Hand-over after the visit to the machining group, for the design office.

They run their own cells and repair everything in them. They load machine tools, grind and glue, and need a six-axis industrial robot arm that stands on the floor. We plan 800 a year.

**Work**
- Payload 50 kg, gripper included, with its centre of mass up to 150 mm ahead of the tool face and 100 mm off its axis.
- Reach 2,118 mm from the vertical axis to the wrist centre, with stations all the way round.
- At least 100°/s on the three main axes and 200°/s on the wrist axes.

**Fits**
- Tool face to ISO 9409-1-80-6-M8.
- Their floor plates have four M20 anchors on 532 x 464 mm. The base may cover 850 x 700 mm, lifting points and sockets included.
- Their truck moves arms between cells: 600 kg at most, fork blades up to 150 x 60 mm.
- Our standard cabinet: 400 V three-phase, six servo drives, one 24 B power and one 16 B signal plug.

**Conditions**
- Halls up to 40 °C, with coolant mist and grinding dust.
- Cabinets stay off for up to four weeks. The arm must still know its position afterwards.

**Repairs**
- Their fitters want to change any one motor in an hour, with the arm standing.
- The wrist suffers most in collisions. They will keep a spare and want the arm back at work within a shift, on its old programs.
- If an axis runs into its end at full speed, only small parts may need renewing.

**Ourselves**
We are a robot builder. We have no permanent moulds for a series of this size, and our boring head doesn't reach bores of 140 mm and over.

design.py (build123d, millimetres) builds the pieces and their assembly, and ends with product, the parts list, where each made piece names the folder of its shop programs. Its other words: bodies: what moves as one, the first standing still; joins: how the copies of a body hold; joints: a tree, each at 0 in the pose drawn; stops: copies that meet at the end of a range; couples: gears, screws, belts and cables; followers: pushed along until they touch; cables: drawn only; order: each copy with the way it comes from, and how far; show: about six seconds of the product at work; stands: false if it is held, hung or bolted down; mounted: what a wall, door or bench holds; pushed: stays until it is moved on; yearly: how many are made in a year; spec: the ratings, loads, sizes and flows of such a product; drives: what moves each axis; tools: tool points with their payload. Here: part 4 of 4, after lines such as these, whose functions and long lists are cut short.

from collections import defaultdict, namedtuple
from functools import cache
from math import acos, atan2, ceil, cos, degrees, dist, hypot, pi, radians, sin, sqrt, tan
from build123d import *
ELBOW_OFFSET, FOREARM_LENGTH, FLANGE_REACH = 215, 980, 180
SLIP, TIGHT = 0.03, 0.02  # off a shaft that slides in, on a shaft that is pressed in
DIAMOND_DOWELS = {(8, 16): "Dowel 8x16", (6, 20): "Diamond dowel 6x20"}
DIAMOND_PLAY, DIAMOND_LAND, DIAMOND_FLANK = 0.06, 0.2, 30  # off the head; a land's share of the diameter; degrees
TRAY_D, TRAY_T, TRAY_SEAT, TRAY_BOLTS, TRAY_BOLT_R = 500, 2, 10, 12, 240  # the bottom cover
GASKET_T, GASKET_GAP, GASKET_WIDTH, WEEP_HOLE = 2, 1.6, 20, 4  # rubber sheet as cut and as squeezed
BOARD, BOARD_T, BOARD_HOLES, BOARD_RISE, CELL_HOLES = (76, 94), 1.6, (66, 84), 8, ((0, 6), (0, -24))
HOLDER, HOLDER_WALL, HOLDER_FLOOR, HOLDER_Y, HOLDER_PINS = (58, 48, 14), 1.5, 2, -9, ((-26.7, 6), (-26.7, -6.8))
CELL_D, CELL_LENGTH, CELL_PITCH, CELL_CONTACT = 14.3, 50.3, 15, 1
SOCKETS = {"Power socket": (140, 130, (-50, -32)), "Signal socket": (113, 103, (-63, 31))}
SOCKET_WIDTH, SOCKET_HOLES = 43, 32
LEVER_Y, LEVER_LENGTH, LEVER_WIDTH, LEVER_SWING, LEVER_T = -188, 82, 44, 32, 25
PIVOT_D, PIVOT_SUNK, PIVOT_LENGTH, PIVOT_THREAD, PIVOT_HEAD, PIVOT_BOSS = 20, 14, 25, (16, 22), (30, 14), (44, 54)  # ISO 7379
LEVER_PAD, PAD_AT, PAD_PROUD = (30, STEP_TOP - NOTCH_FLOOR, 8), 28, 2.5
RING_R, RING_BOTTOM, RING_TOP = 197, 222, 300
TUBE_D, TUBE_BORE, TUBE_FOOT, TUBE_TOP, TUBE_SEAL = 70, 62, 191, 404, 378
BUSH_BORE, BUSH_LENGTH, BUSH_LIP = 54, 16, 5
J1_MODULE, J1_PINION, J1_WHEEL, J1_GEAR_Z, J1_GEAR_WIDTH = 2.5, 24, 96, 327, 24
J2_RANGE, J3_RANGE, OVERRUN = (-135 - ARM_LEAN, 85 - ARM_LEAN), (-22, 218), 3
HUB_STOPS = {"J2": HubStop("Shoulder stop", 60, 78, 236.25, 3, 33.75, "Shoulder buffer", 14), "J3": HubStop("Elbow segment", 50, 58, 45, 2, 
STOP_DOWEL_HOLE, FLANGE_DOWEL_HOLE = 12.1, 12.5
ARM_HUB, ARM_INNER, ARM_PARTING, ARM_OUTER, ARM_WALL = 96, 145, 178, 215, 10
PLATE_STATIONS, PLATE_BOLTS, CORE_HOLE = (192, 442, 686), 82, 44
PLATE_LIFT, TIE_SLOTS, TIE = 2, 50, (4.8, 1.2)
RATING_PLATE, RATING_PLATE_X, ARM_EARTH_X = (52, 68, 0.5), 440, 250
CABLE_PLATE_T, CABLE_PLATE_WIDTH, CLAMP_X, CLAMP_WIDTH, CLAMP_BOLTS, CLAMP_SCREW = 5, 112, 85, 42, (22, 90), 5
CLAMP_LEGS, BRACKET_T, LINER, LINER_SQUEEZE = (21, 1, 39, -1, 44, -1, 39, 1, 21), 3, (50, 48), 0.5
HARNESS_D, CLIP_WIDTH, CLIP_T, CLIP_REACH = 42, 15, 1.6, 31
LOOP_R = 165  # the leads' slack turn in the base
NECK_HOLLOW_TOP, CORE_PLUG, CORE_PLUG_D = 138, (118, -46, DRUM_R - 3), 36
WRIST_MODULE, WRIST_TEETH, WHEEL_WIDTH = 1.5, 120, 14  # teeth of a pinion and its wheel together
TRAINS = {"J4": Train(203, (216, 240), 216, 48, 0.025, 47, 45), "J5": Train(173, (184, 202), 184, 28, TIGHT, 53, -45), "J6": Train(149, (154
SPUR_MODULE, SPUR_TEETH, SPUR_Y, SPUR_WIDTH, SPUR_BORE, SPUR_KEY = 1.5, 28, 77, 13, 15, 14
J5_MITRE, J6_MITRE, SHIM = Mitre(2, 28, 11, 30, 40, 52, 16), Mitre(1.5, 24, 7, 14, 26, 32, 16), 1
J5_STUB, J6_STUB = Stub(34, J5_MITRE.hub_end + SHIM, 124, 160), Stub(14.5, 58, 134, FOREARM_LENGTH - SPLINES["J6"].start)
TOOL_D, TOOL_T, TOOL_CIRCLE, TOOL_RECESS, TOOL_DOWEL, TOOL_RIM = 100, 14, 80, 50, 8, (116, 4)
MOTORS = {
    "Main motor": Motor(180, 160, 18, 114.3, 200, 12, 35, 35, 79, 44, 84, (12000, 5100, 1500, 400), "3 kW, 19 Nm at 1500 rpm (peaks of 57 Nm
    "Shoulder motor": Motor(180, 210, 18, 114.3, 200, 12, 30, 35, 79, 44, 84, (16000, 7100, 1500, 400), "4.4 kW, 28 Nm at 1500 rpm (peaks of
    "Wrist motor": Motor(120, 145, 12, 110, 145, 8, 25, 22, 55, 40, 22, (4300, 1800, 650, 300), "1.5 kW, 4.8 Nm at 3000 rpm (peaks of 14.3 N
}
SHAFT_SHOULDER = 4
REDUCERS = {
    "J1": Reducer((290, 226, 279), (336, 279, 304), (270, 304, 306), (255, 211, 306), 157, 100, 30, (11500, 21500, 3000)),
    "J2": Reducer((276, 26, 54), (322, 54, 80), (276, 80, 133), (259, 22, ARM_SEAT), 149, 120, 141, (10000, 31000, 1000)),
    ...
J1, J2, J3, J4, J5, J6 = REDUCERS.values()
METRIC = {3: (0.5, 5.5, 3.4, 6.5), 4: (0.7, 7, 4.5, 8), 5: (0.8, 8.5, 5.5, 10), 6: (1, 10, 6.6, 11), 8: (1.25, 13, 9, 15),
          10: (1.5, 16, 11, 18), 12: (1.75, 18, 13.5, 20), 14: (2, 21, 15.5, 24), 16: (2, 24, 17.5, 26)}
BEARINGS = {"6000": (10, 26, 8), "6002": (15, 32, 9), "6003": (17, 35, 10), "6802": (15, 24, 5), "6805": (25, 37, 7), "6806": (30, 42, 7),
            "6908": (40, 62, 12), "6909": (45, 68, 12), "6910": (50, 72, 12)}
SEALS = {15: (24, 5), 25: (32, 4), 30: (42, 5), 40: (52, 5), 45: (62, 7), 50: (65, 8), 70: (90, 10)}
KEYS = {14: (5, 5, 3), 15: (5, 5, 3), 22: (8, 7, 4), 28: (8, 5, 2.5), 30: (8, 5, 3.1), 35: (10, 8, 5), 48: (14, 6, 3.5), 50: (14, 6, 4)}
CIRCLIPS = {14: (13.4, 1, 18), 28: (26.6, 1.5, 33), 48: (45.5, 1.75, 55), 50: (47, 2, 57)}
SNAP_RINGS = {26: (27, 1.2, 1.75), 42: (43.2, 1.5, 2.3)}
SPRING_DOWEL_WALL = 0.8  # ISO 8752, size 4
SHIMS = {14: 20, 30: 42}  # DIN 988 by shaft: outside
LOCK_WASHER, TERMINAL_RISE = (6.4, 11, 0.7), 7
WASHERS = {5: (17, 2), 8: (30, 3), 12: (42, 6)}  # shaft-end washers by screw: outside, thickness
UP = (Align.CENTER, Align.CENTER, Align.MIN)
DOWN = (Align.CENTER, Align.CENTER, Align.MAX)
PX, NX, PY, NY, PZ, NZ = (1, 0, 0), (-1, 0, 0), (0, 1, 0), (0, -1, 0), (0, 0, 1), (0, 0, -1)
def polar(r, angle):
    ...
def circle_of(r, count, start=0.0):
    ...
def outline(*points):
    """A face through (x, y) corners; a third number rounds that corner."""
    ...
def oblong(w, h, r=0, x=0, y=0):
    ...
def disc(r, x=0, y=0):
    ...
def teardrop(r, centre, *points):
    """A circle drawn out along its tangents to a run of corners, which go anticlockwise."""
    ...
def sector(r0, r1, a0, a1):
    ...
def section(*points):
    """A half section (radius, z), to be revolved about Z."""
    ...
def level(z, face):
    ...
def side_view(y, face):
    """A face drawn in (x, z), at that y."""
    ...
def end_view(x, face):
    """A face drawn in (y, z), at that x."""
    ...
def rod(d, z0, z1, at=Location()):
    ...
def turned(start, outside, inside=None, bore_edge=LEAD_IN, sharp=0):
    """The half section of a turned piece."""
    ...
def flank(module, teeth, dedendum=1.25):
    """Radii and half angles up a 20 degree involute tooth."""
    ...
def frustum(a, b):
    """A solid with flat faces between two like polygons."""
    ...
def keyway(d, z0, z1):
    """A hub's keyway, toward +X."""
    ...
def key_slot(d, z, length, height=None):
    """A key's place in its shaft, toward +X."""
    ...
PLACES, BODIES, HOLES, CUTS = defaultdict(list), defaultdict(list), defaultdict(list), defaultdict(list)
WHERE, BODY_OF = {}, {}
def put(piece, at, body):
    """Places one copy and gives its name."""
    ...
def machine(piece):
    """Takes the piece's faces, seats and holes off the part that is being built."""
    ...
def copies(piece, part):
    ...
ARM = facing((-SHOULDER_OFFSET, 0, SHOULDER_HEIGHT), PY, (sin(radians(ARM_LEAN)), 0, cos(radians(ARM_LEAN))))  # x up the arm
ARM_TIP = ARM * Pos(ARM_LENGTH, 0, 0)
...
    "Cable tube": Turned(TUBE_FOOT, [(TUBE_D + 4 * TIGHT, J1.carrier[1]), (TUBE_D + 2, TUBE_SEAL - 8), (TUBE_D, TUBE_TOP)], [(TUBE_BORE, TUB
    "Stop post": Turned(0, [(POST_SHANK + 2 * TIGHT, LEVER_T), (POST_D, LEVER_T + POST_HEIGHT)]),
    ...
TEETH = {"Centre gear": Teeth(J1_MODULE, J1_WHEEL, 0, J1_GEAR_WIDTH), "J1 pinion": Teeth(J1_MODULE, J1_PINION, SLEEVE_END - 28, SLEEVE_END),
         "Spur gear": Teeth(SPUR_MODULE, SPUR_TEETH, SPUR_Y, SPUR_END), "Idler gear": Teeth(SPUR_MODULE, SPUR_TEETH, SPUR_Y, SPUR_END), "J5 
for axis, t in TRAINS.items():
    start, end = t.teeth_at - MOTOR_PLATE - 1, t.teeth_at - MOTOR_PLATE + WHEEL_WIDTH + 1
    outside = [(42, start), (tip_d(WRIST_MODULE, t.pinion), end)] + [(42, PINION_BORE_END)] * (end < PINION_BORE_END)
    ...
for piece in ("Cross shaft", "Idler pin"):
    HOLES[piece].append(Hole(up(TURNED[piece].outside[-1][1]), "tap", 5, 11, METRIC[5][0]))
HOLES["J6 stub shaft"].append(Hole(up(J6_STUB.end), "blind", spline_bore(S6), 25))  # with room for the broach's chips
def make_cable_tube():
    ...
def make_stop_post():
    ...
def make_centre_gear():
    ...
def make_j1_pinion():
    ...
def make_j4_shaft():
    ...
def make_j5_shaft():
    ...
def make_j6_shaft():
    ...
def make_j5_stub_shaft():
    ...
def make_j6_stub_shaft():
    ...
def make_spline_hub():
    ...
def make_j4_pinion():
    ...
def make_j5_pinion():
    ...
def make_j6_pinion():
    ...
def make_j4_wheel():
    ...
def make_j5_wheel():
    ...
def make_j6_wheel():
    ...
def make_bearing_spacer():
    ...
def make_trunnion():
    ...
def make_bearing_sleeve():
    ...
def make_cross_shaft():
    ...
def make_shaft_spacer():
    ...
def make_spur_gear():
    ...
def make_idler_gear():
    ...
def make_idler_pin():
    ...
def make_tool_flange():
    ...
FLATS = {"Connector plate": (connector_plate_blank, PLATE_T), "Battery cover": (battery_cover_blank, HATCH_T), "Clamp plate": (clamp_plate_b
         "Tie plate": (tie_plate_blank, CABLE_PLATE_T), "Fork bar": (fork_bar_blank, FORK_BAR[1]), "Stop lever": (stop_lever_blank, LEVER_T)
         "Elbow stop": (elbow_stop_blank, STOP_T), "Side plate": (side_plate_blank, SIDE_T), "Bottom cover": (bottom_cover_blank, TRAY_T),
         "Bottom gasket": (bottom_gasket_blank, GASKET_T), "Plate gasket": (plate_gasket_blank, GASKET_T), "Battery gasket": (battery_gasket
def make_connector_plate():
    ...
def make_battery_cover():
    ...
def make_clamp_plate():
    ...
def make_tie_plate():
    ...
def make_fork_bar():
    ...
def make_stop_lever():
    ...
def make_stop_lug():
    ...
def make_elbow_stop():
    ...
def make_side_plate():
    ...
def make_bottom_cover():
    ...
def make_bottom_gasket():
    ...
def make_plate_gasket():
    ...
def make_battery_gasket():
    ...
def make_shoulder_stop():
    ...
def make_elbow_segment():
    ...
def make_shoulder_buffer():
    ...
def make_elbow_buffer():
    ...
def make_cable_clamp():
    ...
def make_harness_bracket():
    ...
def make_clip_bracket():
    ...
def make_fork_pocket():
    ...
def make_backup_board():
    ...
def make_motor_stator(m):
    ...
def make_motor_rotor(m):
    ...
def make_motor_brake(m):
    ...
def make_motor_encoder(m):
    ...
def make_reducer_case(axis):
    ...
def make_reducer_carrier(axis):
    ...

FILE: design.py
INPUTS = {"J1": Turned(213, [(110, 219.9), (99, 306.1), (124, J1_GEAR_Z), (90 - SLIP, J1_GEAR_Z + 8)], [(TUBE_D + 6, J1_GEAR_Z + 8)]),
          **dict.fromkeys(("J2", "J3"), Turned(SHAFT_SHOULDER, [(54, SLEEVE_END + 8), (42, SLEEVE_END + 32)], [(35, SLEEVE_END), (13, SLEEVE_END + 32)])),
          "J4": Turned(J4_INPUT[0], [(60, 725), (68, J4_INPUT[1])], [(50, J4_INPUT[1])]),
          "J5": Turned(J5_STUB.nose, [J5_SEAT, (36, 96.4)]), "J6": Turned(J6_STUB.nose, [J6_SEAT, (20, 66)])}


def make_reducer_input(axis):
    with BuildPart() as shaft:
        revolve(turned(*INPUTS[axis]), Axis.Z)
        if axis in ("J2", "J3", "J4"):
            add(keyway(50, *J4_INPUT) if axis == "J4" else keyway(35, SHAFT_SHOULDER, SLEEVE_END), mode=Mode.SUBTRACT)
        if m := {"J5": J5_MITRE, "J6": J6_MITRE}.get(axis):
            add(key_slot(m.bore, mitre_key(m), m.key), mode=Mode.SUBTRACT)
        machine(f"{axis} reducer input")
    return shaft.part


def make_mitre_gear(m):
    """Straight teeth on a 45 degree cone whose apex is the origin."""
    r, root = m.module * m.teeth / 2, sqrt(2)
    toe, tip, low = 1 - m.face / (r * root), m.module / root, 1.4 * m.module / root
    rise = flank(m.module, m.teeth * root)
    rise = [(r * root - 1.25 * m.module, rise[0][1]), *rise[1:-1], (r * root + 1.15 * m.module, rise[-1][1] - 0.2)]
    half = [(radius, 180 / m.teeth / root - a) for radius, a in rise]
    spots = [((radius * cos(radians(a)) - r * root) / root, radius * sin(radians(a))) for radius, a in half + [(radius, -a) for radius, a in half[::-1]]]
    gap = frustum(*[[(k * (r + out), k * across, k * (r - out)) for out, across in spots] for k in (toe - 0.08, 1.08)])
    with BuildPart() as gear:
        revolve(section((m.bore / 2, toe * (r + low)), (toe * (r - low), toe * (r + low)), (toe * (r + tip), toe * (r - tip)), (r + tip, r - tip), (r - low - 0.5, r + low + 0.5),
                        (m.hub_d / 2, r + low + 0.5), (m.hub_d / 2, m.hub_end), (m.bore / 2, m.hub_end)), Axis.Z)
        with PolarLocations(0, m.teeth, 180 / m.teeth):
            add(gap, mode=Mode.SUBTRACT)
        add(keyway(m.bore, 0, m.hub_end), mode=Mode.SUBTRACT)
        if m is J5_MITRE:
            add(rod(5, 0, m.hub_d, up(m.hub_end - 5) * BEHIND), mode=Mode.SUBTRACT)
    return gear.part


def hex_socket(across, top, depth):
    return Solid.extrude(level(top, outline(*circle_of(across / sqrt(3), 6))), (0, 0, -depth))


def make_screw(d, length):
    head = METRIC[d][1] / 2
    with BuildPart() as screw:
        revolve(section((0, -length), (d / 2 - 0.5, -length), (d / 2, 0.5 - length), (d / 2, 0), (head, 0), (head, 0.9 * d), (head - 0.1 * d, d), (0, d)), Axis.Z)
        add(hex_socket({3: 2.5, 4: 3, 5: 4, 6: 5}.get(d, d - 2), d, 0.55 * d), mode=Mode.SUBTRACT)
    return screw.part


def make_button_screw(d, length):
    with BuildPart() as screw:
        revolve(section((0, -length), (d / 2 - 0.4, -length), (d / 2, 0.4 - length), (d / 2, 0), (0.95 * d, 0), (0.95 * d, 0.1 * d), (0.75 * d, 0.35 * d), (0.4 * d, 0.55 * d), (0, 0.55 * d)), Axis.Z)
        add(hex_socket(0.6 * d, 0.55 * d, 0.33 * d), mode=Mode.SUBTRACT)
    return screw.part


def make_set_screw(d, length):
    with BuildPart() as screw:
        revolve(turned(-length, [(d, 0)]), Axis.Z)
        add(hex_socket(d / 2, 0, 0.4 * d), mode=Mode.SUBTRACT)
    return screw.part


def make_countersunk_screw(d, length):
    with BuildPart() as screw:
        revolve(section((0, -length), (d / 2 - 0.3, -length), (d / 2, 0.3 - length), (d / 2, -0.62 * d), (1.12 * d, 0), (0, 0)), Axis.Z)
        add(hex_socket(2 * d / 3, 0, 0.4 * d), mode=Mode.SUBTRACT)
    return screw.part


def make_nut(d):
    flats, height = {3: (5.5, 2.4), 6: (10, 5.2)}[d]
    with BuildPart() as nut:
        add(hex_socket(flats, height, height))
        add(rod(d, 0, height), mode=Mode.SUBTRACT)
    return nut.part


def make_shoulder_screw():
    with BuildPart() as screw:
        revolve(turned(-PIVOT_THREAD[1], [(PIVOT_THREAD[0], 0), (PIVOT_D - SLIP, PIVOT_LENGTH), (PIVOT_HEAD[0], PIVOT_LENGTH + PIVOT_HEAD[1])]), Axis.Z)
        add(hex_socket(10, PIVOT_LENGTH + PIVOT_HEAD[1], 8), mode=Mode.SUBTRACT)
    return screw.part


def make_grease_plug():
    with BuildPart() as plug:
        revolve(turned(-8, [(10, 0), (14, 4)]), Axis.Z)
        add(hex_socket(5, 4, 5), mode=Mode.SUBTRACT)
    return plug.part


def make_ring(bore, outside, width):
    with BuildPart() as ring:
        Cylinder(outside / 2, width, align=UP)
        Cylinder(bore / 2, width, align=UP, mode=Mode.SUBTRACT)
    return ring.part


def make_bearing_ring(size, ring):
    bore, outside, width = BEARINGS[size]
    race, groove = bore / 2 + 0.16 * (outside - bore), 0.04 * (outside - bore)
    seat, play = (bore, 0) if ring == "inner" else (outside, 0.02)
    front, back = 0.35 * width + play, 0.65 * width - play
    track = [(race, 0), (race, front), (race - groove, front), (race - groove, back), (race, back), (race, width)]
    with BuildPart() as part:
        revolve(section((seat / 2, width), (seat / 2, 0), *[(r + play, z) for r, z in track]), Axis.Z)
    return part.part


def make_circlip(shaft):
    groove, thickness, outside = CIRCLIPS[shaft]
    with BuildPart() as clip:
        extrude(sector(groove / 2, outside / 2, 12, 348), thickness)
    return clip.part


def make_snap_ring(bore):
    groove, thickness, width = SNAP_RINGS[bore]
    with BuildPart() as ring:
        extrude(sector(groove / 2 - width, groove / 2, 12, 348), thickness)
    return ring.part


def make_key(d, length):
    with BuildPart() as key:
        add(Pos(KEYS[d][2] - d / 2, 0, 0) * key_slot(d, 0, length))
    return key.part


def make_dowel(d, length):
    with BuildPart() as dowel:
        revolve(turned(0, [(d, length)]), Axis.Z)
    return dowel.part


def make_spring_dowel(d, length):
    """A slotted tube, wider than its hole, which closes it."""
    with BuildPart() as dowel:
        revolve(turned(0, [(d + 4 * TIGHT, length)]), Axis.Z)
        Cylinder(d / 2 - SPRING_DOWEL_WALL, length, align=UP, mode=Mode.SUBTRACT)
        extrude(sector(d / 4, d, -8, 8), length, mode=Mode.SUBTRACT)
    return dowel.part


def make_diamond_dowel(d, length):
    """A round shank, and a head with four flats that leave a land toward +Y and -Y."""
    head, half_land = d - DIAMOND_PLAY, DIAMOND_LAND * d / 2
    reach = sqrt((head / 2) ** 2 - half_land**2)
    wide = half_land + reach * tan(radians(DIAMOND_FLANK))
    long = wide / tan(radians(DIAMOND_FLANK))
    with BuildPart() as dowel:
        revolve(turned(0, [(d + TIGHT, length / 2), (head, length)]), Axis.Z)
        flats = disc(d).cut(outline((wide, 0), (0, long), (-wide, 0), (0, -long))).face()
        extrude(level(length / 2, flats), length / 2, dir=PZ, mode=Mode.SUBTRACT)
    return dowel.part


def make_o_ring(bore, cord):
    with BuildPart() as ring:
        Torus((bore + cord) / 2, cord / 2)
    return ring.part


def make_plate_tie():
    """Round the harness, down through two slots and under the plate."""
    (width, t), half, top = TIE, TIE_SLOTS / 2 - 2.5, CABLE_Y - ARM_OUTER - PLATE_LIFT + HARNESS_D / 2
    loop = lambda out: end_view(-width / 2, outline((-half - out, -out), (half + out, -out), (half + out, top + out, half + out - 1), (-half - out, top + out, half + out - 1)))
    with BuildPart() as tie:
        extrude(loop(t), width)
        extrude(loop(0), width, mode=Mode.SUBTRACT)
        with Locations((0, half + 3, top - half - 4)):
            Box(width + 3, 5, 7)
    return tie.part


def make_clamp_liner():
    """A slit rubber block, drawn a little higher than its clamp, which squeezes it onto the sleeve."""
    w, h = LINER
    with BuildPart() as liner:
        block = lambda top: outline((-w / 2, 0), (w / 2, 0), (w / 2, top, BRACKET_T), (-w / 2, top, BRACKET_T))
        extrude(side_view(0, block(h + LINER_SQUEEZE)), CLAMP_WIDTH / 2, both=True)
        for way in (PY, NY):  # a lip on each side of the clamp
            extrude(side_view(way[1] * CLAMP_WIDTH / 2, block(h + BRACKET_T)), 2, dir=way)
        extrude(side_view(0, disc(HARNESS_D / 2 - LINER_SQUEEZE, 0, h / 2)), CLAMP_WIDTH, both=True, mode=Mode.SUBTRACT)
        Box(LINER_SQUEEZE, 2 * CLAMP_WIDTH, h / 2, align=UP, mode=Mode.SUBTRACT)
    return liner.part


def make_tube_bush():
    bore, seat, lip = BUSH_BORE / 2, (TUBE_BORE + 4 * TIGHT) / 2, TUBE_BORE / 2 + 1
    with BuildPart() as bush:
        revolve(section((bore, -BUSH_LENGTH, 2), (seat, -BUSH_LENGTH, 1), (seat, 0), (lip, 0), (lip, BUSH_LIP), (bore, BUSH_LIP, 4)), Axis.Z)
    return bush.part


def make_core_plug():
    r = CORE_PLUG_D / 2
    with BuildPart() as plug:
        revolve(section((0, 1), (r - 3, 1), (r - 3, -10), (r + 0.5, -10, 1), (r + 0.5, 1), (r + 4, 1), (r + 4, 3, 1), (0, 3)), Axis.Z)
    return plug.part


def make_pad(length, width, thickness):
    with BuildPart() as pad:
        extrude(oblong(length, width, 2), thickness)
    return pad.part


def make_harness_clip():
    loop, r = Pos(CLIP_REACH, 0, HARNESS_D / 2 + CLIP_T) * NEAR, CLIP_WIDTH / 2
    with BuildPart() as clip:
        extrude(outline((-r, -r, r - 0.1), (CLIP_REACH - 4, -r), (CLIP_REACH - 4, r), (-r, r, r - 0.1)), CLIP_T)
        add(rod(HARNESS_D + 2 * CLIP_T, -r, r, loop))
        add([rod(HARNESS_D, -r, r, loop), rod(6.4, 0, CLIP_T)], mode=Mode.SUBTRACT)
    return clip.part


def make_earth_terminal():
    with BuildPart() as terminal:
        extrude(teardrop(6, (0, 0), (10, -2.5), (10, 2.5)), 1)
        extrude(end_view(7, oblong(4, TERMINAL_RISE, y=TERMINAL_RISE / 2)), 3)
        add(rod(6, 7, 19, up(TERMINAL_RISE) * AHEAD))
        add(rod(6.4, 0, 1), mode=Mode.SUBTRACT)
    return terminal.part


def make_lead_marker(d):
    with BuildPart() as marker:
        revolve(turned(-12, [(18, 12)], [(d, 12)]), Axis.Z)
    return marker.part


def make_lip_seal(d):
    r, out, w = d / 2, SEALS[d][0] / 2 + 0.1, SEALS[d][1]  # the rubber jacket is oversize
    h = out - r
    with BuildPart() as seal:
        revolve(section((out, 0), (out, w), (r + 0.1 * h, w), (r - 0.3, 0.3 * w), (r + 0.2 * h, 0.2 * w), (r + 0.3 * h, 0.7 * w), (r + 0.8 * h, 0.7 * w), (r + 0.8 * h, 0)), Axis.Z)
    return seal.part


def make_cell_holder():
    length, width, height = HOLDER
    with BuildPart() as tray:
        extrude(oblong(length, width, 0, 0, HOLDER_Y), height)
        extrude(level(HOLDER_FLOOR, oblong(length - 2 * HOLDER_WALL, width - 2 * HOLDER_WALL, 0, 0, HOLDER_Y)), height, mode=Mode.SUBTRACT)
        for bay in CELL_BAYS:
            add([rod(6, -CELL_CONTACT, 0, bay), rod(8, CELL_LENGTH, length - 2 * HOLDER_WALL - CELL_CONTACT, bay)])
        add([rod(1, -BOARD_T - 1.5, 0, Pos(x, y, 0)) for x, y in HOLDER_PINS])
        with Locations([(x, y, HOLDER_FLOOR) for x, y in CELL_HOLES]):
            CounterSinkHole(METRIC[3][2] / 2, 1.12 * 3, HOLDER_FLOOR, 90)
    return tray.part


def make_cell():
    with BuildPart() as cell:
        revolve(turned(0, [(CELL_D, CELL_LENGTH - 1.2), (5.1, CELL_LENGTH)]), Axis.Z)
    return cell.part


def make_socket(piece):
    length, holes, _ = SOCKETS[piece]
    with BuildPart() as socket:
        extrude(oblong(length, SOCKET_WIDTH, 4), 5)
        extrude(level(5, oblong(holes - 9, SOCKET_WIDTH - 2, 5)), 22)
        extrude(level(27, oblong(holes - 15, SOCKET_WIDTH - 8, 3)), -6, mode=Mode.SUBTRACT)
        extrude(level(-14, oblong(holes - 24, 30, 2)), 44)
        with Locations((0, 0, 30)), GridLocations(8, 8, int((holes - 26) / 8), 3):
            Cylinder(1.8, 8, align=DOWN, mode=Mode.SUBTRACT)
        for x in (-0.25 * holes, 0.25 * holes):  # studs for the plug's levers
            add(rod(6, -SOCKET_WIDTH / 2 - 4, SOCKET_WIDTH / 2 + 4, Pos(x, 0, 16) * NEAR))
        machine(piece)
    return socket.part


# ================================================================ the product
def hinge(name, on, at, moves=None, **more):
    return {"name": name, "type": "hinge", "on": on, "moves": moves or name, "at": [round(v, 3) for v in at.position], "axis": way_of(at), **more}


def couple(follows, drive, ratio, *between, **more):
    return {"follows": follows, "drive": drive, "ratio": ratio, "between": list(between), **more}


def run(d, finish, *points):
    """A cable through (body, x, y, z) points; a point in a clip gives its direction too."""
    spots = [Vector(p[1:4]) for p in points]
    ways = [((spots[min(k + 1, len(spots) - 1)] - p).normalized() if k < len(spots) - 1 else Vector()) + ((p - spots[k - 1]).normalized() if k else Vector()) for k, p in enumerate(spots)]
    ways = [p[4] if len(p) > 4 else w for p, w in zip(points, ways)]
    return {"d": d, "finish": finish, "through": [[p[0], [round(v, 1) for v in s], [round(v, 3) for v in w.normalized()]] for p, s, w in zip(points, spots, ways)]}


def on(body, at, x=0, y=0, z=0):
    return body, *(at * Pos(x, y, z)).position


def tapped(piece):
    thickness = FLATS[piece][1] if piece in FLATS else 100
    return [{"male": False, "d": h.d, "pitch": h.pitch, "from": list(h.at.position), "to": list((h.at * up(-min(h.depth, thickness))).position)} for h in HOLES[piece] if h.kind == "tap"]


# Supply, all from the cabinet through the two sockets:
#   400 V three-phase from six servo drives: J2 17 A (42 peak) on 6 mm2, J1 and J3 12 A (36 peak) on 2.5 mm2, J4 to J6 5 A (15 peak) on 1 mm2, each with its earth core
#   All power leads have 90 C insulation; as a bundle of six at 40 C they bear 23, 13.5 and 7.5 A (EN 60204-1)
#   The breakers and each motor's overload trip are in the cabinet
#   Earth: base, turret, upper arm and elbow each on a screw of its own, by a 6 mm2 lead from the power socket that runs on with the harness
#   24 V 6 A from the cabinet's six brake outputs, one pair to each brake, inside that motor's power lead (black); the two-channel stop circuit in the cabinet cuts drives and brakes
#   5 V 2 A from the drives to the six encoders, with their serial pairs and the winding thermistors, in the encoder leads (green)
#   4.5 V 1 mA from the three cells on the backup board to the six encoders, in the same leads
# From the clip in the base to the clip over the J1 tube the leads lie loose in braided sleeves, 1.3 m long, and untwisted at the middle of J1's range.
# Their slack turn rests on the bottom cover.
# Above that clip they are in one sleeve; four leave it on the turret and eight at the elbow.
# The sleeve is a cloth wrap in which each lead bends by itself; the leads are robot cable, for flexing on 7 of their own diameters.
BLACK_LEAD, GREEN_LEAD, ORANGE_LEAD, BRAID = "black rubber", "#7ad24a plastic", "#f07820 plastic", "#2b2d33 fabric"

BASE_CLIP, TUBE_CLIP, *CLIPPED = [(*on(BODY_OF[clip], WHERE[clip], CLIP_REACH, 0, HARNESS_D / 2 + CLIP_T), Plane(WHERE[clip]).y_dir * way)
                                  for clip, way in zip((base_clip, tube_clip, *clips), (1, 1, 1, -1, 1))]
# The slack turn, from the base's clip to the tube: a point under the bundles, and the direction in which they lie side by side there
TRAY_TOP = TRAY_SEAT - GASKET_GAP
SLACK = [((-88, -62, 28), 220), *[((*polar(LOOP_R, a), TRAY_TOP), a) for a in (165, 125, 85, 45, 5)], ((125, -92, 18), -50), ((40, -98, 52), -130), ((4, -32, 104), -175)]
TIES_ON_ARM = (PLATE_STATIONS[0] - TIES["Clamp plate"][0], *[PLATE_STATIONS[1] + x for x in TIES["Tie plate"]], PLATE_STATIONS[2] + TIES["Clamp plate"][0])
HARNESS = [
    ("turret", 0, 0, TUBE_TOP + 24), TUBE_CLIP, ("turret", 14, 42, 490), CLIPPED[0], ("turret", 138, 106, 462), ("turret", 134, 176, 396), ("turret", 85, 228, 350), ("turret", -20, 248, 322),
    ("turret", -135, 255, 312), ("arm", -235, 256, 325), ("arm", -292, 252, 405), ("arm", -268, 246, 510), *[on("arm", ARM, x, 0, CABLE_Y) for x in (PLATE_STATIONS[0] - CLAMP_X, *TIES_ON_ARM, PLATE_STATIONS[2] + CLAMP_X)],
    ("arm", 385, 272, 1155), ("forearm", 396, 294, 1225), ("forearm", 350, 298, 1278), ("forearm", 275, 284, 1294), ("forearm", 203, 242, 1284), CLIPPED[1],
    ("forearm", 84, 126, 1220), CLIPPED[2], ("forearm", 72, 8, 1155), ("forearm", 96, -56, 1149), ("forearm", 160, -104, 1164)]


def power_end(axis, *steps):
    """The last points of a power lead, given in its motor's frame from the plug's head."""
    stator = DRIVES[axis][0]
    m = MOTORS[stator.rpartition(" ")[0]]
    return [on(BODY_OF[stator], WHERE[stator] * Pos(m.frame / 2 + 0.83 * m.plug, 0, 24 - m.length), *p) for p in steps]


def encoder_end(axis, *steps):
    stator = DRIVES[axis][0]
    m = MOTORS[stator.rpartition(" ")[0]]
    return [on(BODY_OF[stator], WHERE[stator] * Pos(76, 0, -m.length - m.cap / 2), *p) for p in (*steps, (14, 0, 0), (0, 0, 0))]


def trunk(d, finish, piece, along, aside, bunch):
    """along: their place on the socket; aside: from the slack turn's middle; bunch: the direction in which they lie in the clips and the tube."""
    u, v = polar((HARNESS_D - d) / 2, bunch)
    slack = [("base", *(Vector(spot) + Vector(*polar(aside, angle), d / 2)), *[Vector(polar(1, angle - 90))] * (spot[2] == TRAY_TOP)) for spot, angle in SLACK]
    return run(d, finish, *[on("base", WHERE[f"{piece}-1"], along, 0, z) for z in (-9, -40)], ("base", *(Vector(BASE_CLIP[1:4]) + Vector(-u, 0, v)), Vector(PY)), *slack,
               ("base", -u, -v, TUBE_FOOT, Vector(PZ)), ("turret", -u, -v, TUBE_TOP), ("turret", -u, -v, TUBE_CLIP[3]))


def earth_lead(copy, *points):
    return run(6, "#b9d532 plastic", *points, *[on(BODY_OF[copy], EARTHS[copy], x, 0, TERMINAL_RISE) for x in (30, 19)])


def strung(piece, cable, k):
    """Puts a piece round a cable at one of its points."""
    body, spot, way = cable["through"][k]
    return put(piece, Location(Plane(spot, x_dir=Vector(way).cross(Vector(PZ)), z_dir=way)), body)


def band(k, slant=0):
    body, spot, way = SLEEVE["through"][k]
    at = Pos(*spot) * Rot(0, slant, 0) * Location(Plane((0, 0, 0), z_dir=way))
    return run(4, "black plastic", *[(*on(body, at, *polar(HARNESS_D / 2 / cos(radians(slant)) + 1, a)), Plane(at * Rot(0, 0, a)).y_dir) for a in range(0, 361, 90)])


FAN, BRANCH = HARNESS[-1], HARNESS[:2]
SLEEVE = run(HARNESS_D, "#c4c6cc fabric", *HARNESS)
CABLES = [
    SLEEVE, *[band(k) for k in (5, 7, 8, 10, -11, -10, -8, -5, -2)], *[band(7, slant) for slant in (35, -35)],
    earth_lead(base, on("base", WHERE["Power socket-1"], 45, 0, -9), on("base", WHERE["Power socket-1"], 45, 0, -60), on("base", EARTHS[base], 90, 0, 60)),
    earth_lead(turret, *BRANCH, ("turret", -26, -10, 463), ("turret", -55, -9, 436)), earth_lead(arm, on("arm", ARM, ARM_EARTH_X + 90, 0, CABLE_Y)), earth_lead(elbow, FAN, ("forearm", 157, -47, 1186)),
    trunk(24, BRAID, "Power socket", -12, 20, 0), trunk(16, BRAID, "Power socket", 14, 0, 230), trunk(18, BRAID, "Signal socket", 0, -17, 140),  # five motors, J2, the encoders
    run(5, BLACK_LEAD, on("base", WHERE[board], 17, 38, BOARD_T), on("base", WHERE[board], 17, 38, 40), *[on("base", WHERE["Signal socket-1"], 32, 0, z) for z in (-50, -9)]),
    run(12, BLACK_LEAD, *BRANCH, ("turret", 18, -35, 491), ("turret", 96, -52, 504), ("turret", 144, -62, 534), *power_end("J1", (-2, -66, -3), (0, -18, 0))),
    run(7, GREEN_LEAD, *BRANCH, ("turret", 10, -41, 485), ("turret", 55, -50, 545), ("turret", 115, -78, 585), *encoder_end("J1", (62, -32, 0), (45, -5, 0))),
    run(16, BLACK_LEAD, *BRANCH, ("turret", -17, -25, 494), ("turret", -100, -62, 590), ("turret", -170, -120, 665), *power_end("J2", (-2, 40, 9), (0, 18, 0))),
    run(7, GREEN_LEAD, *BRANCH, ("turret", -42, -39, 482), ("turret", -125, -70, 520), ("turret", -160, -190, 610), *encoder_end("J2", (85, 62, 8), (68, 20, 0))),
    run(12, BLACK_LEAD, FAN, *power_end("J3", (6, 33, 5), (0, 18, 0))),
    run(7, GREEN_LEAD, FAN, ("forearm", 195, -150, 1150), *encoder_end("J3", (40, 0, 4))),
    run(9, BLACK_LEAD, FAN, ("forearm", 205, -140, 1178), ("forearm", 275, -180, 1200), *power_end("J6", (37, -20, 14), (4, 0, 0))),
    run(9, BLACK_LEAD, FAN, ("forearm", 238, -160, 1174), ("forearm", 305, -205, 1225), ("forearm", 325, -205, 1330), *power_end("J5", (34, -8, 0), (4, 0, 0))),
    run(9, BLACK_LEAD, FAN, ("forearm", 225, -132, 1196), ("forearm", 290, -136, 1210), ("forearm", 345, -135, 1211), ("forearm", 425, -80, 1225), ("forearm", 415, 20, 1255), *power_end("J4", (34, 10, -12), (4, 0, 0))),
    run(7, BLACK_LEAD, FAN, ("forearm", 218, -152, 1203), ("forearm", 320, -160, 1210), *encoder_end("J6", (44, -22, 21), (36, -12, 4))),
    run(7, BLACK_LEAD, FAN, ("forearm", 215, -150, 1190), ("forearm", 262, -158, 1212), ("forearm", 345, -172, 1212), ("forearm", 378, -172, 1275), *encoder_end("J5", (42, -22, 0))),
    run(7, BLACK_LEAD, FAN, ("forearm", 230, -130, 1192), ("forearm", 360, -120, 1208), ("forearm", 440, -60, 1235), ("forearm", 425, 30, 1240), *encoder_end("J4", (36, 6, -8))),
]
for piece, lead, k in (("Power marker", -6, 1), ("Power marker", -5, 1), ("Power marker", -4, 2), ("Encoder marker", -3, 1), ("Encoder marker", -2, 2)):
    ORDER.append(step(strung(piece, CABLES[lead], k), FORE * NEAR, 120))

TURQUOISE, BLACK = "#3fdcc6 paint", "#1c1d21 paint"
IRON, ALLOY, GEAR_STEEL, SHAFT_STEEL, PLATE_STEEL = "ductile iron", "aluminium A356", "case-hardening steel 16MnCr5", "steel C45", "mild steel S235"
MADE = {
    "Base": (IRON, BLACK), "J1 ring": (IRON, BLACK), "Turret": (IRON, TURQUOISE), "Upper arm": (IRON, TURQUOISE), "Wrist body": (IRON, TURQUOISE),
    **dict.fromkeys(("Elbow housing", "Motor plate", "Forearm", "Wrist head", "Long cover", "Round cover"), (ALLOY, TURQUOISE)),
    **dict.fromkeys(TURNED, (SHAFT_STEEL, "steel")), **dict.fromkeys(TEETH, (GEAR_STEEL, "steel")),
    "Bearing spacer": ("aluminium 6061-T6", "aluminium"), **dict.fromkeys(("Stop post", "Stop lever"), ("alloy steel 42CrMo4", BLACK)),
    "Stop lug": ("structural steel S355", BLACK), "Shoulder stop": ("structural steel S355", "blackened steel"),
    **dict.fromkeys(("Cable tube", "J4 shaft", "J5 shaft", "J6 shaft", "Tool flange"), (SHAFT_STEEL, "blackened steel")),
    **dict.fromkeys(("Connector plate", "Battery cover", "Fork bar", "Fork pocket"), (PLATE_STEEL, BLACK)),
    **dict.fromkeys(("Clamp plate", "Tie plate", "Cable clamp", "Harness bracket", "Clip bracket", "Elbow stop"), (PLATE_STEEL, TURQUOISE)),
    "Side plate": ("aluminium 6061-T6", TURQUOISE), "Backup board": ("FR4", "green plastic"),
    "Elbow segment": ("structural steel S355", "blackened steel"), **dict.fromkeys(("Shoulder buffer", "Elbow buffer"), ("PA6", "black plastic")),
    "Bottom cover": (PLATE_STEEL, BLACK), **dict.fromkeys(("Bottom gasket", "Plate gasket", "Battery gasket"), ("rubber NBR", "black rubber")),
}
PIECES = {piece: {"folder": piece.lower().replace(" ", "_"), "material": material, "finish": finish} for piece, (material, finish) in MADE.items()}
for piece in PIECES:
    if threads := tapped(piece):
        PIECES[piece]["threads"] = threads
for kind, m in MOTORS.items():
    name = f"AC servo motor {m.frame} frame 400 V {m.rating} with 24 V brake and absolute encoder"
    for part, grams, finish in zip(("stator", "rotor", "brake", "encoder"), m.grams, (BLACK, "steel", "steel", "#2b2d33 paint")):
        PIECES[f"{kind} {part}"] = {"bought": name, "material": "steel", "finish": finish, "grams": grams}
    PIECES[f"{kind} rotor"]["threads"] = [{"male": False, "d": m.screw, "pitch": METRIC[m.screw][0], "from": [0, 0, m.reach], "to": [0, 0, m.reach - 28]}]
AS_ORDERED = {"J1": ", a 9 mm grease passage through the carrier", "J5": ", a grease port in the case's back and a passage through the carrier",
              **dict.fromkeys(HUB_STOPS, f", two {FLANGE_DOWEL_HOLE} mm pin holes in the flange")}
for axis, r in REDUCERS.items():
    name = f"cycloidal reducer {r.ratio}:1, case {r.flange[0]}, with main bearings and seals{AS_ORDERED.get(axis, '')}"
    for part, grams in zip(("case", "carrier", "input"), r.grams):
        painted = part == "case" and axis in ("J4", "J5", "J6")
        piece = f"{axis} reducer {part}"
        PIECES[piece] = {"bought": name, "material": "steel", "finish": TURQUOISE if painted else "blackened steel", "grams": grams, "threads": tapped(piece)}
for axis, m in (("J5", J5_MITRE), ("J6", J6_MITRE)):
    PIECES[f"{axis} mitre gear"] = {"bought": f"hardened mitre gear module {m.module}, {m.teeth} teeth, keyed bore {m.bore} H7, ground", "material": "hardened steel", "finish": "steel"}
PIECES["J5 mitre gear"]["threads"] = [{"male": False, "d": 5, "pitch": METRIC[5][0], "from": [-J5_MITRE.hub_d / 2, 0, J5_MITRE.hub_end - 5], "to": [-J5_MITRE.bore / 2, 0, J5_MITRE.hub_end - 5]}]
STANDARD = {"Screw": "ISO4762", PAINTED: "ISO4762", "Button screw": "ISO7380", "Countersunk screw": "ISO10642", "Set screw": "ISO4026", "Dowel": "ISO2338", "Nut": "ISO4032", "Standoff": "STANDOFF", "O-ring": "ORING"}
for piece in PLACES:
    kind, _, size = piece.rpartition(" ")
    if piece.startswith("Dowel 12"):  # those of the stops
        PIECES[piece] = {"bought": f"hardened dowel pin ISO 8734 {size}, m6", "material": "hardened steel", "finish": "steel"}
    elif piece in DIAMOND_DOWELS.values():
        PIECES[piece] = {"bought": f"hardened diamond locating pin {size}, shank p6, head {DIAMOND_PLAY} under", "material": "hardened steel", "finish": "steel"}
    elif kind in STANDARD:
        PIECES[piece] = {"bought": f"{STANDARD[kind]} {size}", **({"finish": TURQUOISE} if kind == PAINTED else {})}
    elif piece.startswith("Bearing 6"):
        size = piece.split()[1]
        listed = BEARINGS[size][0] < 30
        PIECES[piece] = {"bought": f"BEARING {size}"} if listed else {"bought": "sealed ball bearing {} 2RS, {} x {} x {}".format(size, *BEARINGS[size]), "material": "steel", "finish": "steel"}
    elif kind == "Lip seal":
        PIECES[piece] = {"bought": f"rotary shaft lip seal {size}", "material": "rubber NBR", "finish": "black rubber"}
    elif kind == "Snap ring":
        PIECES[piece] = {"bought": f"snap ring for bores SB {size}", "material": "spring steel", "finish": "blackened steel", "flexible": True}
    elif kind in ("Key", "End washer", "Circlip"):
        name = {"Key": "parallel key DIN 6885 A", "End washer": "shaft-end washer", "Circlip": "circlip DIN 471"}[kind]
        PIECES[piece] = {"bought": f"{name} {size}", "material": "spring steel" if kind == "Circlip" else "steel", "finish": "blackened steel", **({"flexible": True} if kind == "Circlip" else {})}
PIECES |= {
    "Dowel 4x8": {"bought": "slotted spring dowel ISO 8752 4x8", "material": "spring steel", "finish": "blackened steel"},
    "Grease plug": {"bought": "screw plug M10x1 with a captive NBR ring, head 14 x 4", "material": "steel", "finish": TURQUOISE, "threads": [{"male": True, "d": 10, "pitch": 1, "from": [0, 0, 0], "to": [0, 0, -8]}]},
    "Drain plug": {"bought": "taper screw plug DIN 906 M10x1", "material": "steel", "finish": "zinc steel", "threads": [{"male": True, "d": 10, "pitch": 1, "from": [0, 0, 0], "to": [0, 0, -8]}]},
    "Shoulder screw": {"bought": f"shoulder screw ISO 7379 {PIVOT_D}x{PIVOT_LENGTH} M{PIVOT_THREAD[0]}, class 12.9", "material": "steel", "finish": "blackened steel",
                       "threads": [{"male": True, "d": PIVOT_THREAD[0], "pitch": METRIC[PIVOT_THREAD[0]][0], "from": [0, 0, 0], "to": [0, 0, -PIVOT_THREAD[1]]}]},
    **{piece: {"bought": f"shim rings DIN 988 {d}x{SHIMS[d]}, packed to {SHIM}", "material": "steel", "finish": "steel"} for piece, d in (("Shim pack", 14), ("J5 shim pack", 30))},
    "Lever buffer": {"bought": "polyurethane buffer pad 95 Shore A, {} x {} x {}".format(*LEVER_PAD), "material": "TPU", "finish": "black rubber"},
    "Clamp liner": {"bought": "slit rubber clamp insert for a 42 mm hose", "material": "rubber NBR", "finish": "black rubber"},
    "Tube bush": {"bought": "push-in insulating end bush for a 62 mm conduit bore", "material": "PA6", "finish": "black plastic"},
    "Core plug": {"bought": "blanking plug for a 36 mm hole", "material": "rubber NBR", "finish": "black rubber"},
    "Rating plate": {"bought": "self-adhesive aluminium rating plate 68 x 52", "material": "aluminium", "finish": "aluminium"},
    "Harness clip": {"bought": "rubber-lined P-clip DIN 3016 42x15", "material": "steel", "finish": "zinc steel"},
    "Lock washer": {"bought": "toothed lock washer DIN 6798 A 6.4", "material": "spring steel", "finish": "zinc steel"},
    "Earth terminal": {"bought": "crimped ring terminal M6 for 6 mm2", "material": "copper", "finish": "copper"},
    "Plate tie": {"bought": "cable tie 4.8 x 200", "material": "PA6", "finish": "black plastic", "flexible": True},
    "Power marker": {"bought": "marker sleeve for a 9 mm lead", "material": "rubber", "finish": ORANGE_LEAD},
    "Encoder marker": {"bought": "marker sleeve for a 7 mm lead", "material": "rubber", "finish": GREEN_LEAD},
    "Cell holder": {"bought": "clip-in battery holder BH-331P for three AA cells, with spring contacts and solder pins", "material": "PP", "finish": "black plastic"},
    "Cell": {"bought": "CELL AA"},
    "Power socket": {"bought": "Han 24 B bulkhead socket with its flange gasket, 500 V 40 A power and 10 A brake contacts", "material": "aluminium", "finish": "#c9c8c4 paint", "grams": 420},
    "Signal socket": {"bought": "Han 16 B bulkhead socket with its flange gasket, 250 V 10 A signal contacts", "material": "aluminium", "finish": "#c9c8c4 paint", "grams": 320},
}


if __name__ == "__main__":
    assembly = Compound(children=[
        *copies("Base", make_base()),  # Base
        *copies("J1 ring", make_j1_ring()),  # J1 ring
        *copies("Turret", make_turret()),  # Turret
        *copies("Upper arm", make_upper_arm()),  # Upper arm
        *copies("Wrist body", make_wrist_body()),  # Wrist body
        *copies("Elbow housing", make_elbow_housing()),  # Elbow housing
        *copies("Motor plate", make_motor_plate()),  # Motor plate
        *copies("Forearm", make_forearm()),  # Forearm
        *copies("Wrist head", make_wrist_head()),  # Wrist head
        *copies("Long cover", make_long_cover()),  # Long cover
        *copies("Round cover", make_round_cover()),  # Round cover
        *copies("Cable tube", make_cable_tube()),  # Cable tube
        *copies("Stop post", make_stop_post()),  # Stop post
        *copies("Centre gear", make_centre_gear()),  # Centre gear
        *copies("J1 pinion", make_j1_pinion()),  # J1 pinion
        *copies("J4 shaft", make_j4_shaft()),  # J4 shaft
        *copies("J5 shaft", make_j5_shaft()),  # J5 shaft
        *copies("J6 shaft", make_j6_shaft()),  # J6 shaft
        *copies("Bearing spacer", make_bearing_spacer()),  # Bearing spacer
        *copies("Trunnion", make_trunnion()),  # Trunnion
        *copies("Bearing sleeve", make_bearing_sleeve()),  # Bearing sleeve
        *copies("Cross shaft", make_cross_shaft()),  # Cross shaft
        *copies("Shaft spacer", make_shaft_spacer()),  # Shaft spacer
        *copies("Spur gear", make_spur_gear()),  # Spur gear
        *copies("Idler gear", make_idler_gear()),  # Idler gear
        *copies("Idler pin", make_idler_pin()),  # Idler pin
        *copies("Tool flange", make_tool_flange()),  # Tool flange
        *copies("J4 pinion", make_j4_pinion()),  # J4 pinion
        *copies("J4 wheel", make_j4_wheel()),  # J4 wheel
        *copies("J5 pinion", make_j5_pinion()),  # J5 pinion
        *copies("J5 wheel", make_j5_wheel()),  # J5 wheel
        *copies("J6 pinion", make_j6_pinion()),  # J6 pinion
        *copies("J6 wheel", make_j6_wheel()),  # J6 wheel
        *copies("Connector plate", make_connector_plate()),  # Connector plate
        *copies("Battery cover", make_battery_cover()),  # Battery cover
        *copies("Fork bar", make_fork_bar()),  # Fork bar
        *copies("Fork pocket", make_fork_pocket()),  # Fork pocket
        *copies("Stop lever", make_stop_lever()),  # Stop lever
        *copies("Stop lug", make_stop_lug()),  # Stop lug
        *copies("Clamp plate", make_clamp_plate()),  # Clamp plate
        *copies("Tie plate", make_tie_plate()),  # Tie plate
        *copies("Cable clamp", make_cable_clamp()),  # Cable clamp
        *copies("Harness bracket", make_harness_bracket()),  # Harness bracket

        *copies("Elbow stop", make_elbow_stop()),  # Elbow stop
        *copies("Side plate", make_side_plate()),  # Side plate
        *copies("Backup board", make_backup_board()),  # Backup board
        *copies("J5 stub shaft", make_j5_stub_shaft()),  # J5 stub shaft
        *copies("J6 stub shaft", make_j6_stub_shaft()),  # J6 stub shaft
        *copies("Spline hub", make_spline_hub()),  # Spline hub
        *copies("Shoulder stop", make_shoulder_stop()),  # Shoulder stop
        *copies("Clip bracket", make_clip_bracket()),  # Clip bracket
        *copies("Elbow segment", make_elbow_segment()),  # Elbow segment
        *copies("Shoulder buffer", make_shoulder_buffer()),  # Shoulder buffer
        *copies("Elbow buffer", make_elbow_buffer()),  # Elbow buffer
        *copies("Bottom cover", make_bottom_cover()),  # Bottom cover
        *copies("Bottom gasket", make_bottom_gasket()),  # Bottom gasket
        *copies("Plate gasket", make_plate_gasket()),  # Plate gasket
        *copies("Battery gasket", make_battery_gasket()),  # Battery gasket
        *copies("Bearing 6000 inner", make_bearing_ring("6000", "inner")),  # Bearing 6000 inner
        *copies("Bearing 6000 outer", make_bearing_ring("6000", "outer")),  # Bearing 6000 outer
        *copies("Bearing 6002 inner", make_bearing_ring("6002", "inner")),  # Bearing 6002 inner
        *copies("Bearing 6002 outer", make_bearing_ring("6002", "outer")),  # Bearing 6002 outer
        *copies("Bearing 6003 inner", make_bearing_ring("6003", "inner")),  # Bearing 6003 inner
        *copies("Bearing 6003 outer", make_bearing_ring("6003", "outer")),  # Bearing 6003 outer
        *copies("Bearing 6802 inner", make_bearing_ring("6802", "inner")),  # Bearing 6802 inner
        *copies("Bearing 6802 outer", make_bearing_ring("6802", "outer")),  # Bearing 6802 outer
        *copies("Bearing 6805 inner", make_bearing_ring("6805", "inner")),  # Bearing 6805 inner
        *copies("Bearing 6805 outer", make_bearing_ring("6805", "outer")),  # Bearing 6805 outer
        *copies("Bearing 6806 inner", make_bearing_ring("6806", "inner")),  # Bearing 6806 inner
        *copies("Bearing 6806 outer", make_bearing_ring("6806", "outer")),  # Bearing 6806 outer
        *copies("Bearing 6908 inner", make_bearing_ring("6908", "inner")),  # Bearing 6908 inner
        *copies("Bearing 6908 outer", make_bearing_ring("6908", "outer")),  # Bearing 6908 outer
        *copies("Bearing 6909 inner", make_bearing_ring("6909", "inner")),  # Bearing 6909 inner
        *copies("Bearing 6909 outer", make_bearing_ring("6909", "outer")),  # Bearing 6909 outer
        *copies("Bearing 6910 inner", make_bearing_ring("6910", "inner")),  # Bearing 6910 inner
        *copies("Bearing 6910 outer", make_bearing_ring("6910", "outer")),  # Bearing 6910 outer
        *copies("Button screw M4x8", make_button_screw(4, 8)),  # Button screw M4x8
        *copies("Button screw M5x12", make_button_screw(5, 12)),  # Button screw M5x12
        *copies("Circlip 14", make_circlip(14)),  # Circlip 14
        *copies("Circlip 28", make_circlip(28)),  # Circlip 28
        *copies("Circlip 48", make_circlip(48)),  # Circlip 48
        *copies("Circlip 50", make_circlip(50)),  # Circlip 50
        *copies("Clamp liner", make_clamp_liner()),  # Clamp liner
        *copies("Core plug", make_core_plug()),  # Core plug
        *copies("Dowel 4x8", make_spring_dowel(4, 8)),  # Dowel 4x8
        *copies("Dowel 6x20", make_dowel(6, 20)),  # Dowel 6x20
        *copies("Diamond dowel 6x20", make_diamond_dowel(6, 20)),  # Diamond dowel 6x20
        *copies("Dowel 8x16", make_diamond_dowel(8, 16)),  # Dowel 8x16
        *copies("Dowel 12x35", make_dowel(12, 35)),  # Dowel 12x35
        *copies("Dowel 12x70", make_dowel(12, 70)),  # Dowel 12x70
        *copies("Drain plug", make_set_screw(10, 8)),  # Drain plug
        *copies("Earth terminal", make_earth_terminal()),  # Earth terminal
        *copies("Encoder marker", make_lead_marker(7)),  # Encoder marker
        *copies("End washer M5", make_ring(METRIC[5][2], *WASHERS[5])),  # End washer M5
        *copies("End washer M8", make_ring(METRIC[8][2], *WASHERS[8])),  # End washer M8
        *copies("End washer M12", make_ring(METRIC[12][2], *WASHERS[12])),  # End washer M12
        *copies("Grease plug", make_grease_plug()),  # Grease plug
        *copies("Harness clip", make_harness_clip()),  # Harness clip
        *copies("J1 reducer carrier", make_reducer_carrier("J1")),  # J1 reducer carrier
        *copies("J1 reducer case", make_reducer_case("J1")),  # J1 reducer case
        *copies("J1 reducer input", make_reducer_input("J1")),  # J1 reducer input
        *copies("J2 reducer carrier", make_reducer_carrier("J2")),  # J2 reducer carrier
        *copies("J2 reducer case", make_reducer_case("J2")),  # J2 reducer case
        *copies("J2 reducer input", make_reducer_input("J2")),  # J2 reducer input
        *copies("J3 reducer carrier", make_reducer_carrier("J3")),  # J3 reducer carrier
        *copies("J3 reducer case", make_reducer_case("J3")),  # J3 reducer case
        *copies("J3 reducer input", make_reducer_input("J3")),  # J3 reducer input
        *copies("J4 reducer carrier", make_reducer_carrier("J4")),  # J4 reducer carrier
        *copies("J4 reducer case", make_reducer_case("J4")),  # J4 reducer case
        *copies("J4 reducer input", make_reducer_input("J4")),  # J4 reducer input
        *copies("J5 mitre gear", make_mitre_gear(J5_MITRE)),  # J5 mitre gear
        *copies("J5 reducer carrier", make_reducer_carrier("J5")),  # J5 reducer carrier
        *copies("J5 reducer case", make_reducer_case("J5")),  # J5 reducer case
        *copies("J5 reducer input", make_reducer_input("J5")),  # J5 reducer input
        *copies("J5 shim pack", make_ring(30, SHIMS[30], SHIM)),  # J5 shim pack
        *copies("J6 mitre gear", make_mitre_gear(J6_MITRE)),  # J6 mitre gear
        *copies("J6 reducer carrier", make_reducer_carrier("J6")),  # J6 reducer carrier
        *copies("J6 reducer case", make_reducer_case("J6")),  # J6 reducer case
        *copies("J6 reducer input", make_reducer_input("J6")),  # J6 reducer input
        *copies("Key 5x5x14", make_key(15, 14)),  # Key 5x5x14
        *copies("Key 5x5x16", make_key(14, 16)),  # Key 5x5x16
        *copies("Key 8x5x16", make_key(30, 16)),  # Key 8x5x16
        *copies("Key 14x6x22", make_key(48, 22)),  # Key 14x6x22
        *copies("Key 14x6x36", make_key(50, 36)),  # Key 14x6x36
        *copies("Lever buffer", make_pad(*LEVER_PAD)),  # Lever buffer
        *copies("Lip seal 15x24x5", make_lip_seal(15)),  # Lip seal 15x24x5
        *copies("Lip seal 25x32x4", make_lip_seal(25)),  # Lip seal 25x32x4
        *copies("Lip seal 30x42x5", make_lip_seal(30)),  # Lip seal 30x42x5
        *copies("Lip seal 40x52x5", make_lip_seal(40)),  # Lip seal 40x52x5
        *copies("Lip seal 45x62x7", make_lip_seal(45)),  # Lip seal 45x62x7
        *copies("Lip seal 50x65x8", make_lip_seal(50)),  # Lip seal 50x65x8
        *copies("Lip seal 70x90x10", make_lip_seal(70)),  # Lip seal 70x90x10
        *copies("Lock washer", make_ring(*LOCK_WASHER)),  # Lock washer
        *copies("Main motor brake", make_motor_brake(MOTORS["Main motor"])),  # Main motor brake
        *copies("Main motor encoder", make_motor_encoder(MOTORS["Main motor"])),  # Main motor encoder
        *copies("Main motor rotor", make_motor_rotor(MOTORS["Main motor"])),  # Main motor rotor
        *copies("Main motor stator", make_motor_stator(MOTORS["Main motor"])),  # Main motor stator
        *copies("Nut M6", make_nut(6)),  # Nut M6
        *copies("Nut M3", make_nut(3)),  # Nut M3
        *copies("Countersunk screw M3x8", make_countersunk_screw(3, 8)),  # Countersunk screw M3x8
        *copies("Cell holder", make_cell_holder()),  # Cell holder
        *copies("Cell", make_cell()),  # Cell
        *copies("O-ring 99x3", make_o_ring(99, 3)),  # O-ring 99x3
        *copies("O-ring 112x2", make_o_ring(112, 2)),  # O-ring 112x2
        *copies("O-ring 116x2", make_o_ring(116, 2)),  # O-ring 116x2
        *copies("O-ring 122x3", make_o_ring(122, 3)),  # O-ring 122x3
        *copies("O-ring 135x3", make_o_ring(135, 3)),  # O-ring 135x3
        *copies("O-ring 168x3", make_o_ring(168, 3)),  # O-ring 168x3
        *copies("O-ring 179x3", make_o_ring(179, 3)),  # O-ring 179x3
        *copies("O-ring 208x3", make_o_ring(208, 3)),  # O-ring 208x3
        *copies("O-ring 271x3", make_o_ring(271, 3)),  # O-ring 271x3
        *copies("O-ring 285x3", make_o_ring(285, 3)),  # O-ring 285x3
        *copies("O-ring 338x3", make_o_ring(338, 3)),  # O-ring 338x3
        *copies("Painted screw M5x8", make_screw(5, 8)),  # Painted screw M5x8
        *copies("Painted screw M5x25", make_screw(5, 25)),  # Painted screw M5x25
        *copies("Painted screw M6x30", make_screw(6, 30)),  # Painted screw M6x30
        *copies("Painted screw M6x35", make_screw(6, 35)),  # Painted screw M6x35
        *copies("Painted screw M8x16", make_screw(8, 16)),  # Painted screw M8x16
        *copies("Painted screw M8x25", make_screw(8, 25)),  # Painted screw M8x25
        *copies("Painted screw M8x30", make_screw(8, 30)),  # Painted screw M8x30
        *copies("Painted screw M8x40", make_screw(8, 40)),  # Painted screw M8x40
        *copies("Painted screw M10x35", make_screw(10, 35)),  # Painted screw M10x35
        *copies("Painted screw M10x45", make_screw(10, 45)),  # Painted screw M10x45
        *copies("Painted screw M12x50", make_screw(12, 50)),  # Painted screw M12x50
        *copies("Plate tie", make_plate_tie()),  # Plate tie
        *copies("Power marker", make_lead_marker(9)),  # Power marker
        *copies("Power socket", make_socket("Power socket")),  # Power socket
        *copies("Rating plate", make_pad(*RATING_PLATE)),  # Rating plate
        *copies("Screw M3x6", make_screw(3, 6)),  # Screw M3x6
        *copies("Screw M4x10", make_screw(4, 10)),  # Screw M4x10
        *copies("Screw M4x16", make_screw(4, 16)),  # Screw M4x16
        *copies("Screw M5x10", make_screw(5, 10)),  # Screw M5x10
        *copies("Screw M5x12", make_screw(5, 12)),  # Screw M5x12
        *copies("Screw M5x16", make_screw(5, 16)),  # Screw M5x16
        *copies("Screw M6x10", make_screw(6, 10)),  # Screw M6x10
        *copies("Screw M6x12", make_screw(6, 12)),  # Screw M6x12
        *copies("Screw M6x14", make_screw(6, 14)),  # Screw M6x14
        *copies("Screw M6x16", make_screw(6, 16)),  # Screw M6x16
        *copies("Screw M6x25", make_screw(6, 25)),  # Screw M6x25
        *copies("Screw M6x30", make_screw(6, 30)),  # Screw M6x30
        *copies("Screw M8x20", make_screw(8, 20)),  # Screw M8x20
        *copies("Screw M8x25", make_screw(8, 25)),  # Screw M8x25
        *copies("Screw M10x40", make_screw(10, 40)),  # Screw M10x40
        *copies("Screw M10x45", make_screw(10, 45)),  # Screw M10x45
        *copies("Screw M10x80", make_screw(10, 80)),  # Screw M10x80
        *copies("Screw M12x25", make_screw(12, 25)),  # Screw M12x25
        *copies("Screw M12x30", make_screw(12, 30)),  # Screw M12x30
        *copies("Screw M12x35", make_screw(12, 35)),  # Screw M12x35
        *copies("Screw M12x40", make_screw(12, 40)),  # Screw M12x40
        *copies("Screw M12x45", make_screw(12, 45)),  # Screw M12x45
        *copies("Screw M12x55", make_screw(12, 55)),  # Screw M12x55
        *copies("Screw M12x90", make_screw(12, 90)),  # Screw M12x90
        *copies("Screw M14x50", make_screw(14, 50)),  # Screw M14x50
        *copies("Set screw M5x5", make_set_screw(5, 5)),  # Set screw M5x5
        *copies("Shim pack", make_ring(14, SHIMS[14], SHIM)),  # Shim pack
        *copies("Shoulder motor brake", make_motor_brake(MOTORS["Shoulder motor"])),  # Shoulder motor brake
        *copies("Shoulder motor encoder", make_motor_encoder(MOTORS["Shoulder motor"])),  # Shoulder motor encoder
        *copies("Shoulder motor rotor", make_motor_rotor(MOTORS["Shoulder motor"])),  # Shoulder motor rotor
        *copies("Shoulder motor stator", make_motor_stator(MOTORS["Shoulder motor"])),  # Shoulder motor stator
        *copies("Shoulder screw", make_shoulder_screw()),  # Shoulder screw
        *copies("Signal socket", make_socket("Signal socket")),  # Signal socket
        *copies("Snap ring 26", make_snap_ring(26)),  # Snap ring 26
        *copies("Snap ring 42", make_snap_ring(42)),  # Snap ring 42
        *copies("Standoff M3x8", make_ring(3, 4.2, BOARD_RISE)),  # Standoff M3x8
        *copies("Tube bush", make_tube_bush()),  # Tube bush
        *copies("Wrist motor brake", make_motor_brake(MOTORS["Wrist motor"])),  # Wrist motor brake
        *copies("Wrist motor encoder", make_motor_encoder(MOTORS["Wrist motor"])),  # Wrist motor encoder
        *copies("Wrist motor rotor", make_motor_rotor(MOTORS["Wrist motor"])),  # Wrist motor rotor
        *copies("Wrist motor stator", make_motor_stator(MOTORS["Wrist motor"])),  # Wrist motor stator
    ])

REAR_RATIOS = {axis: (t.pinion - WRIST_TEETH) / t.pinion for axis, t in TRAINS.items()}
MOTOR_AXES = {axis: FORE * at * up(30) for axis, at in WRIST_MOTORS.items()}
product = {
    "name": "Six-axis industrial robot arm, 50 kg",
    "yearly": 800,
    "pieces": PIECES,
    "bodies": {**BODIES, "base": []},
    "joins": JOINS,
    "joints": [
        hinge("J1", "base", up(RING_BOTTOM + 40), "turret", range=[-270, 90]),  # 180 each way from the base's front
        hinge("J2", "turret", SHOULDER * up(80), "arm", range=list(J2_RANGE)),
        hinge("J3", "arm", ARM_TIP * up(80), "forearm", range=list(J3_RANGE)),
        hinge("J4", "forearm", AXIS4 * up(756), "wrist", range=[-360, 360]),
        hinge("J5", "wrist", WRIST * FAR, "head", range=[-120, 120]),
        hinge("J6", "head", WRIST * AHEAD * up(140), "flange", range=[-360, 360]),
        hinge("stop lever", "base", PIVOT * up(4), "lever", range=[-2 * LEVER_SWING, 0]),
        hinge("J1 input", "turret", up(RING_TOP)), hinge("J1 rotor", "turret", J1_MOTOR * FLIP),
        hinge("J2 rotor", "turret", J2_MOTOR), hinge("J3 rotor", "forearm", J3_MOTOR),
        hinge("J4 shaft", "forearm", AXIS4 * up(J4_BEARING + 6)), hinge("J4 rotor", "forearm", MOTOR_AXES["J4"]),
        hinge("J5 input", "wrist", WRIST * FAR * up(60)), hinge("J5 shaft", "forearm", AXIS4 * under(600)), hinge("J5 rotor", "forearm", MOTOR_AXES["J5"] * FLIP),
        hinge("J6 input", "head", WRIST * AHEAD * up(130)), hinge("counter shaft", "head", WRIST * COUNTER * up(50)), hinge("idler", "head", IDLER * up(SPUR_Y + 6)),
        hinge("cross shaft", "head", WRIST * NEAR * up(50)), hinge("J6 shaft", "forearm", AXIS4 * under(600)), hinge("J6 rotor", "forearm", MOTOR_AXES["J6"] * FLIP),
    ],
    # The wrist is a coupled one: the J5 shaft also turns with J4, and the J6 shaft with J4 and J5. Each couple names its own axis only
    "couples": [
        couple("J1 input", "J1", J1.ratio, j1_input, j1_carrier, unit=True), couple("J1 rotor", "J1 input", -J1_WHEEL / J1_PINION, j1_pinion, centre_gear),
        couple("J2 rotor", "J2", J2.ratio, "J2 reducer input-1", "J2 reducer carrier-1", unit=True),
        couple("J3 rotor", "J3", -J3.ratio, "J3 reducer input-1", "J3 reducer carrier-1", unit=True),
        couple("J4 shaft", "J4", -J4.ratio, j4_input, j4_carrier, unit=True), couple("J4 rotor", "J4 shaft", REAR_RATIOS["J4"], PINIONS["J4"], WHEELS["J4"]),
        couple("J5 input", "J5", J5.ratio, j5_input, j5_case, unit=True), couple("J5 shaft", "J5 input", -1, j5_driver, j5_driven),
        couple("J5 rotor", "J5 shaft", REAR_RATIOS["J5"], PINIONS["J5"], WHEELS["J5"]),
        couple("J6 input", "J6", -J6.ratio, j6_input, j6_carrier, unit=True), couple("counter shaft", "J6 input", -1, counter_mitre, j6_driven),
        couple("idler", "counter shaft", -1, idler, counter_spur), couple("cross shaft", "idler", -1, cross_spur, idler),
        couple("J6 shaft", "cross shaft", -1, j6_driver, cross_mitre), couple("J6 rotor", "J6 shaft", REAR_RATIOS["J6"], PINIONS["J6"], WHEELS["J6"]),
    ],
    "stops": [{"joint": "stop lever", "at": at, "between": [lever, pad]} for at, pad in zip((0, -2 * LEVER_SWING), lever_buffers)],
    "followers": [{"joint": "stop lever", "between": [post, lug], "pushed": True}],
    # Motor torque x ratio x efficiency (0.85 at J1, 0.8 at J2 to J4, 0.72 through the mitre gears), or the reducer's rating where that is lower
    "drives": [
        {"joint": "J1", "by": DRIVES["J1"], "rated": 1900, "peak": 4900, "speed": 150, "brake": True},
        {"joint": "J2", "by": DRIVES["J2"], "rated": 3100, "peak": 7800, "speed": 120, "brake": True},
        {"joint": "J3", "by": DRIVES["J3"], "rated": 1600, "peak": 4000, "speed": 140, "brake": True},
        {"joint": "J4", "by": DRIVES["J4"], "rated": 280, "peak": 700, "speed": 240, "brake": True},
        {"joint": "J5", "by": DRIVES["J5"], "rated": 290, "peak": 700, "speed": 230, "brake": True, "with": "J4"},
        {"joint": "J6", "by": DRIVES["J6"], "rated": 170, "peak": 430, "speed": 330, "brake": True, "with": "J5"},  # it turns with J4 as well
    ],
    "tools": [{"on": flange, "at": list((WRIST * Pos(FLANGE_REACH, 0, 0)).position), "payload_kg": 50}],
    "cables": CABLES,
    "order": ORDER,
    "show": [
        {"move": {"J1": 35, "J2": -75, "J3": 55, "J5": -70}, "seconds": 1.4},
        {"move": {"J2": -45, "J3": 50, "J5": -85, "J6": 90}, "seconds": 0.8},
        {"move": {"J1": -95, "J2": -60, "J3": 65, "J4": 90, "J5": 40, "J6": -120}, "seconds": 1.6},
        {"move": {"J2": -80, "J3": 95, "J4": -60, "J5": 60, "J6": 180}, "seconds": 1.2},
        {"move": {"J1": 0, "J2": 0, "J3": 0, "J4": 0, "J5": 0, "J6": 0}, "seconds": 1.4},
    ],
    "stands": False,
    "mounted": [base],
    "spec": {"grams": 538000, "volts": 400, "mates": [[flange, f"PCD {TOOL_CIRCLE}"]]},
}
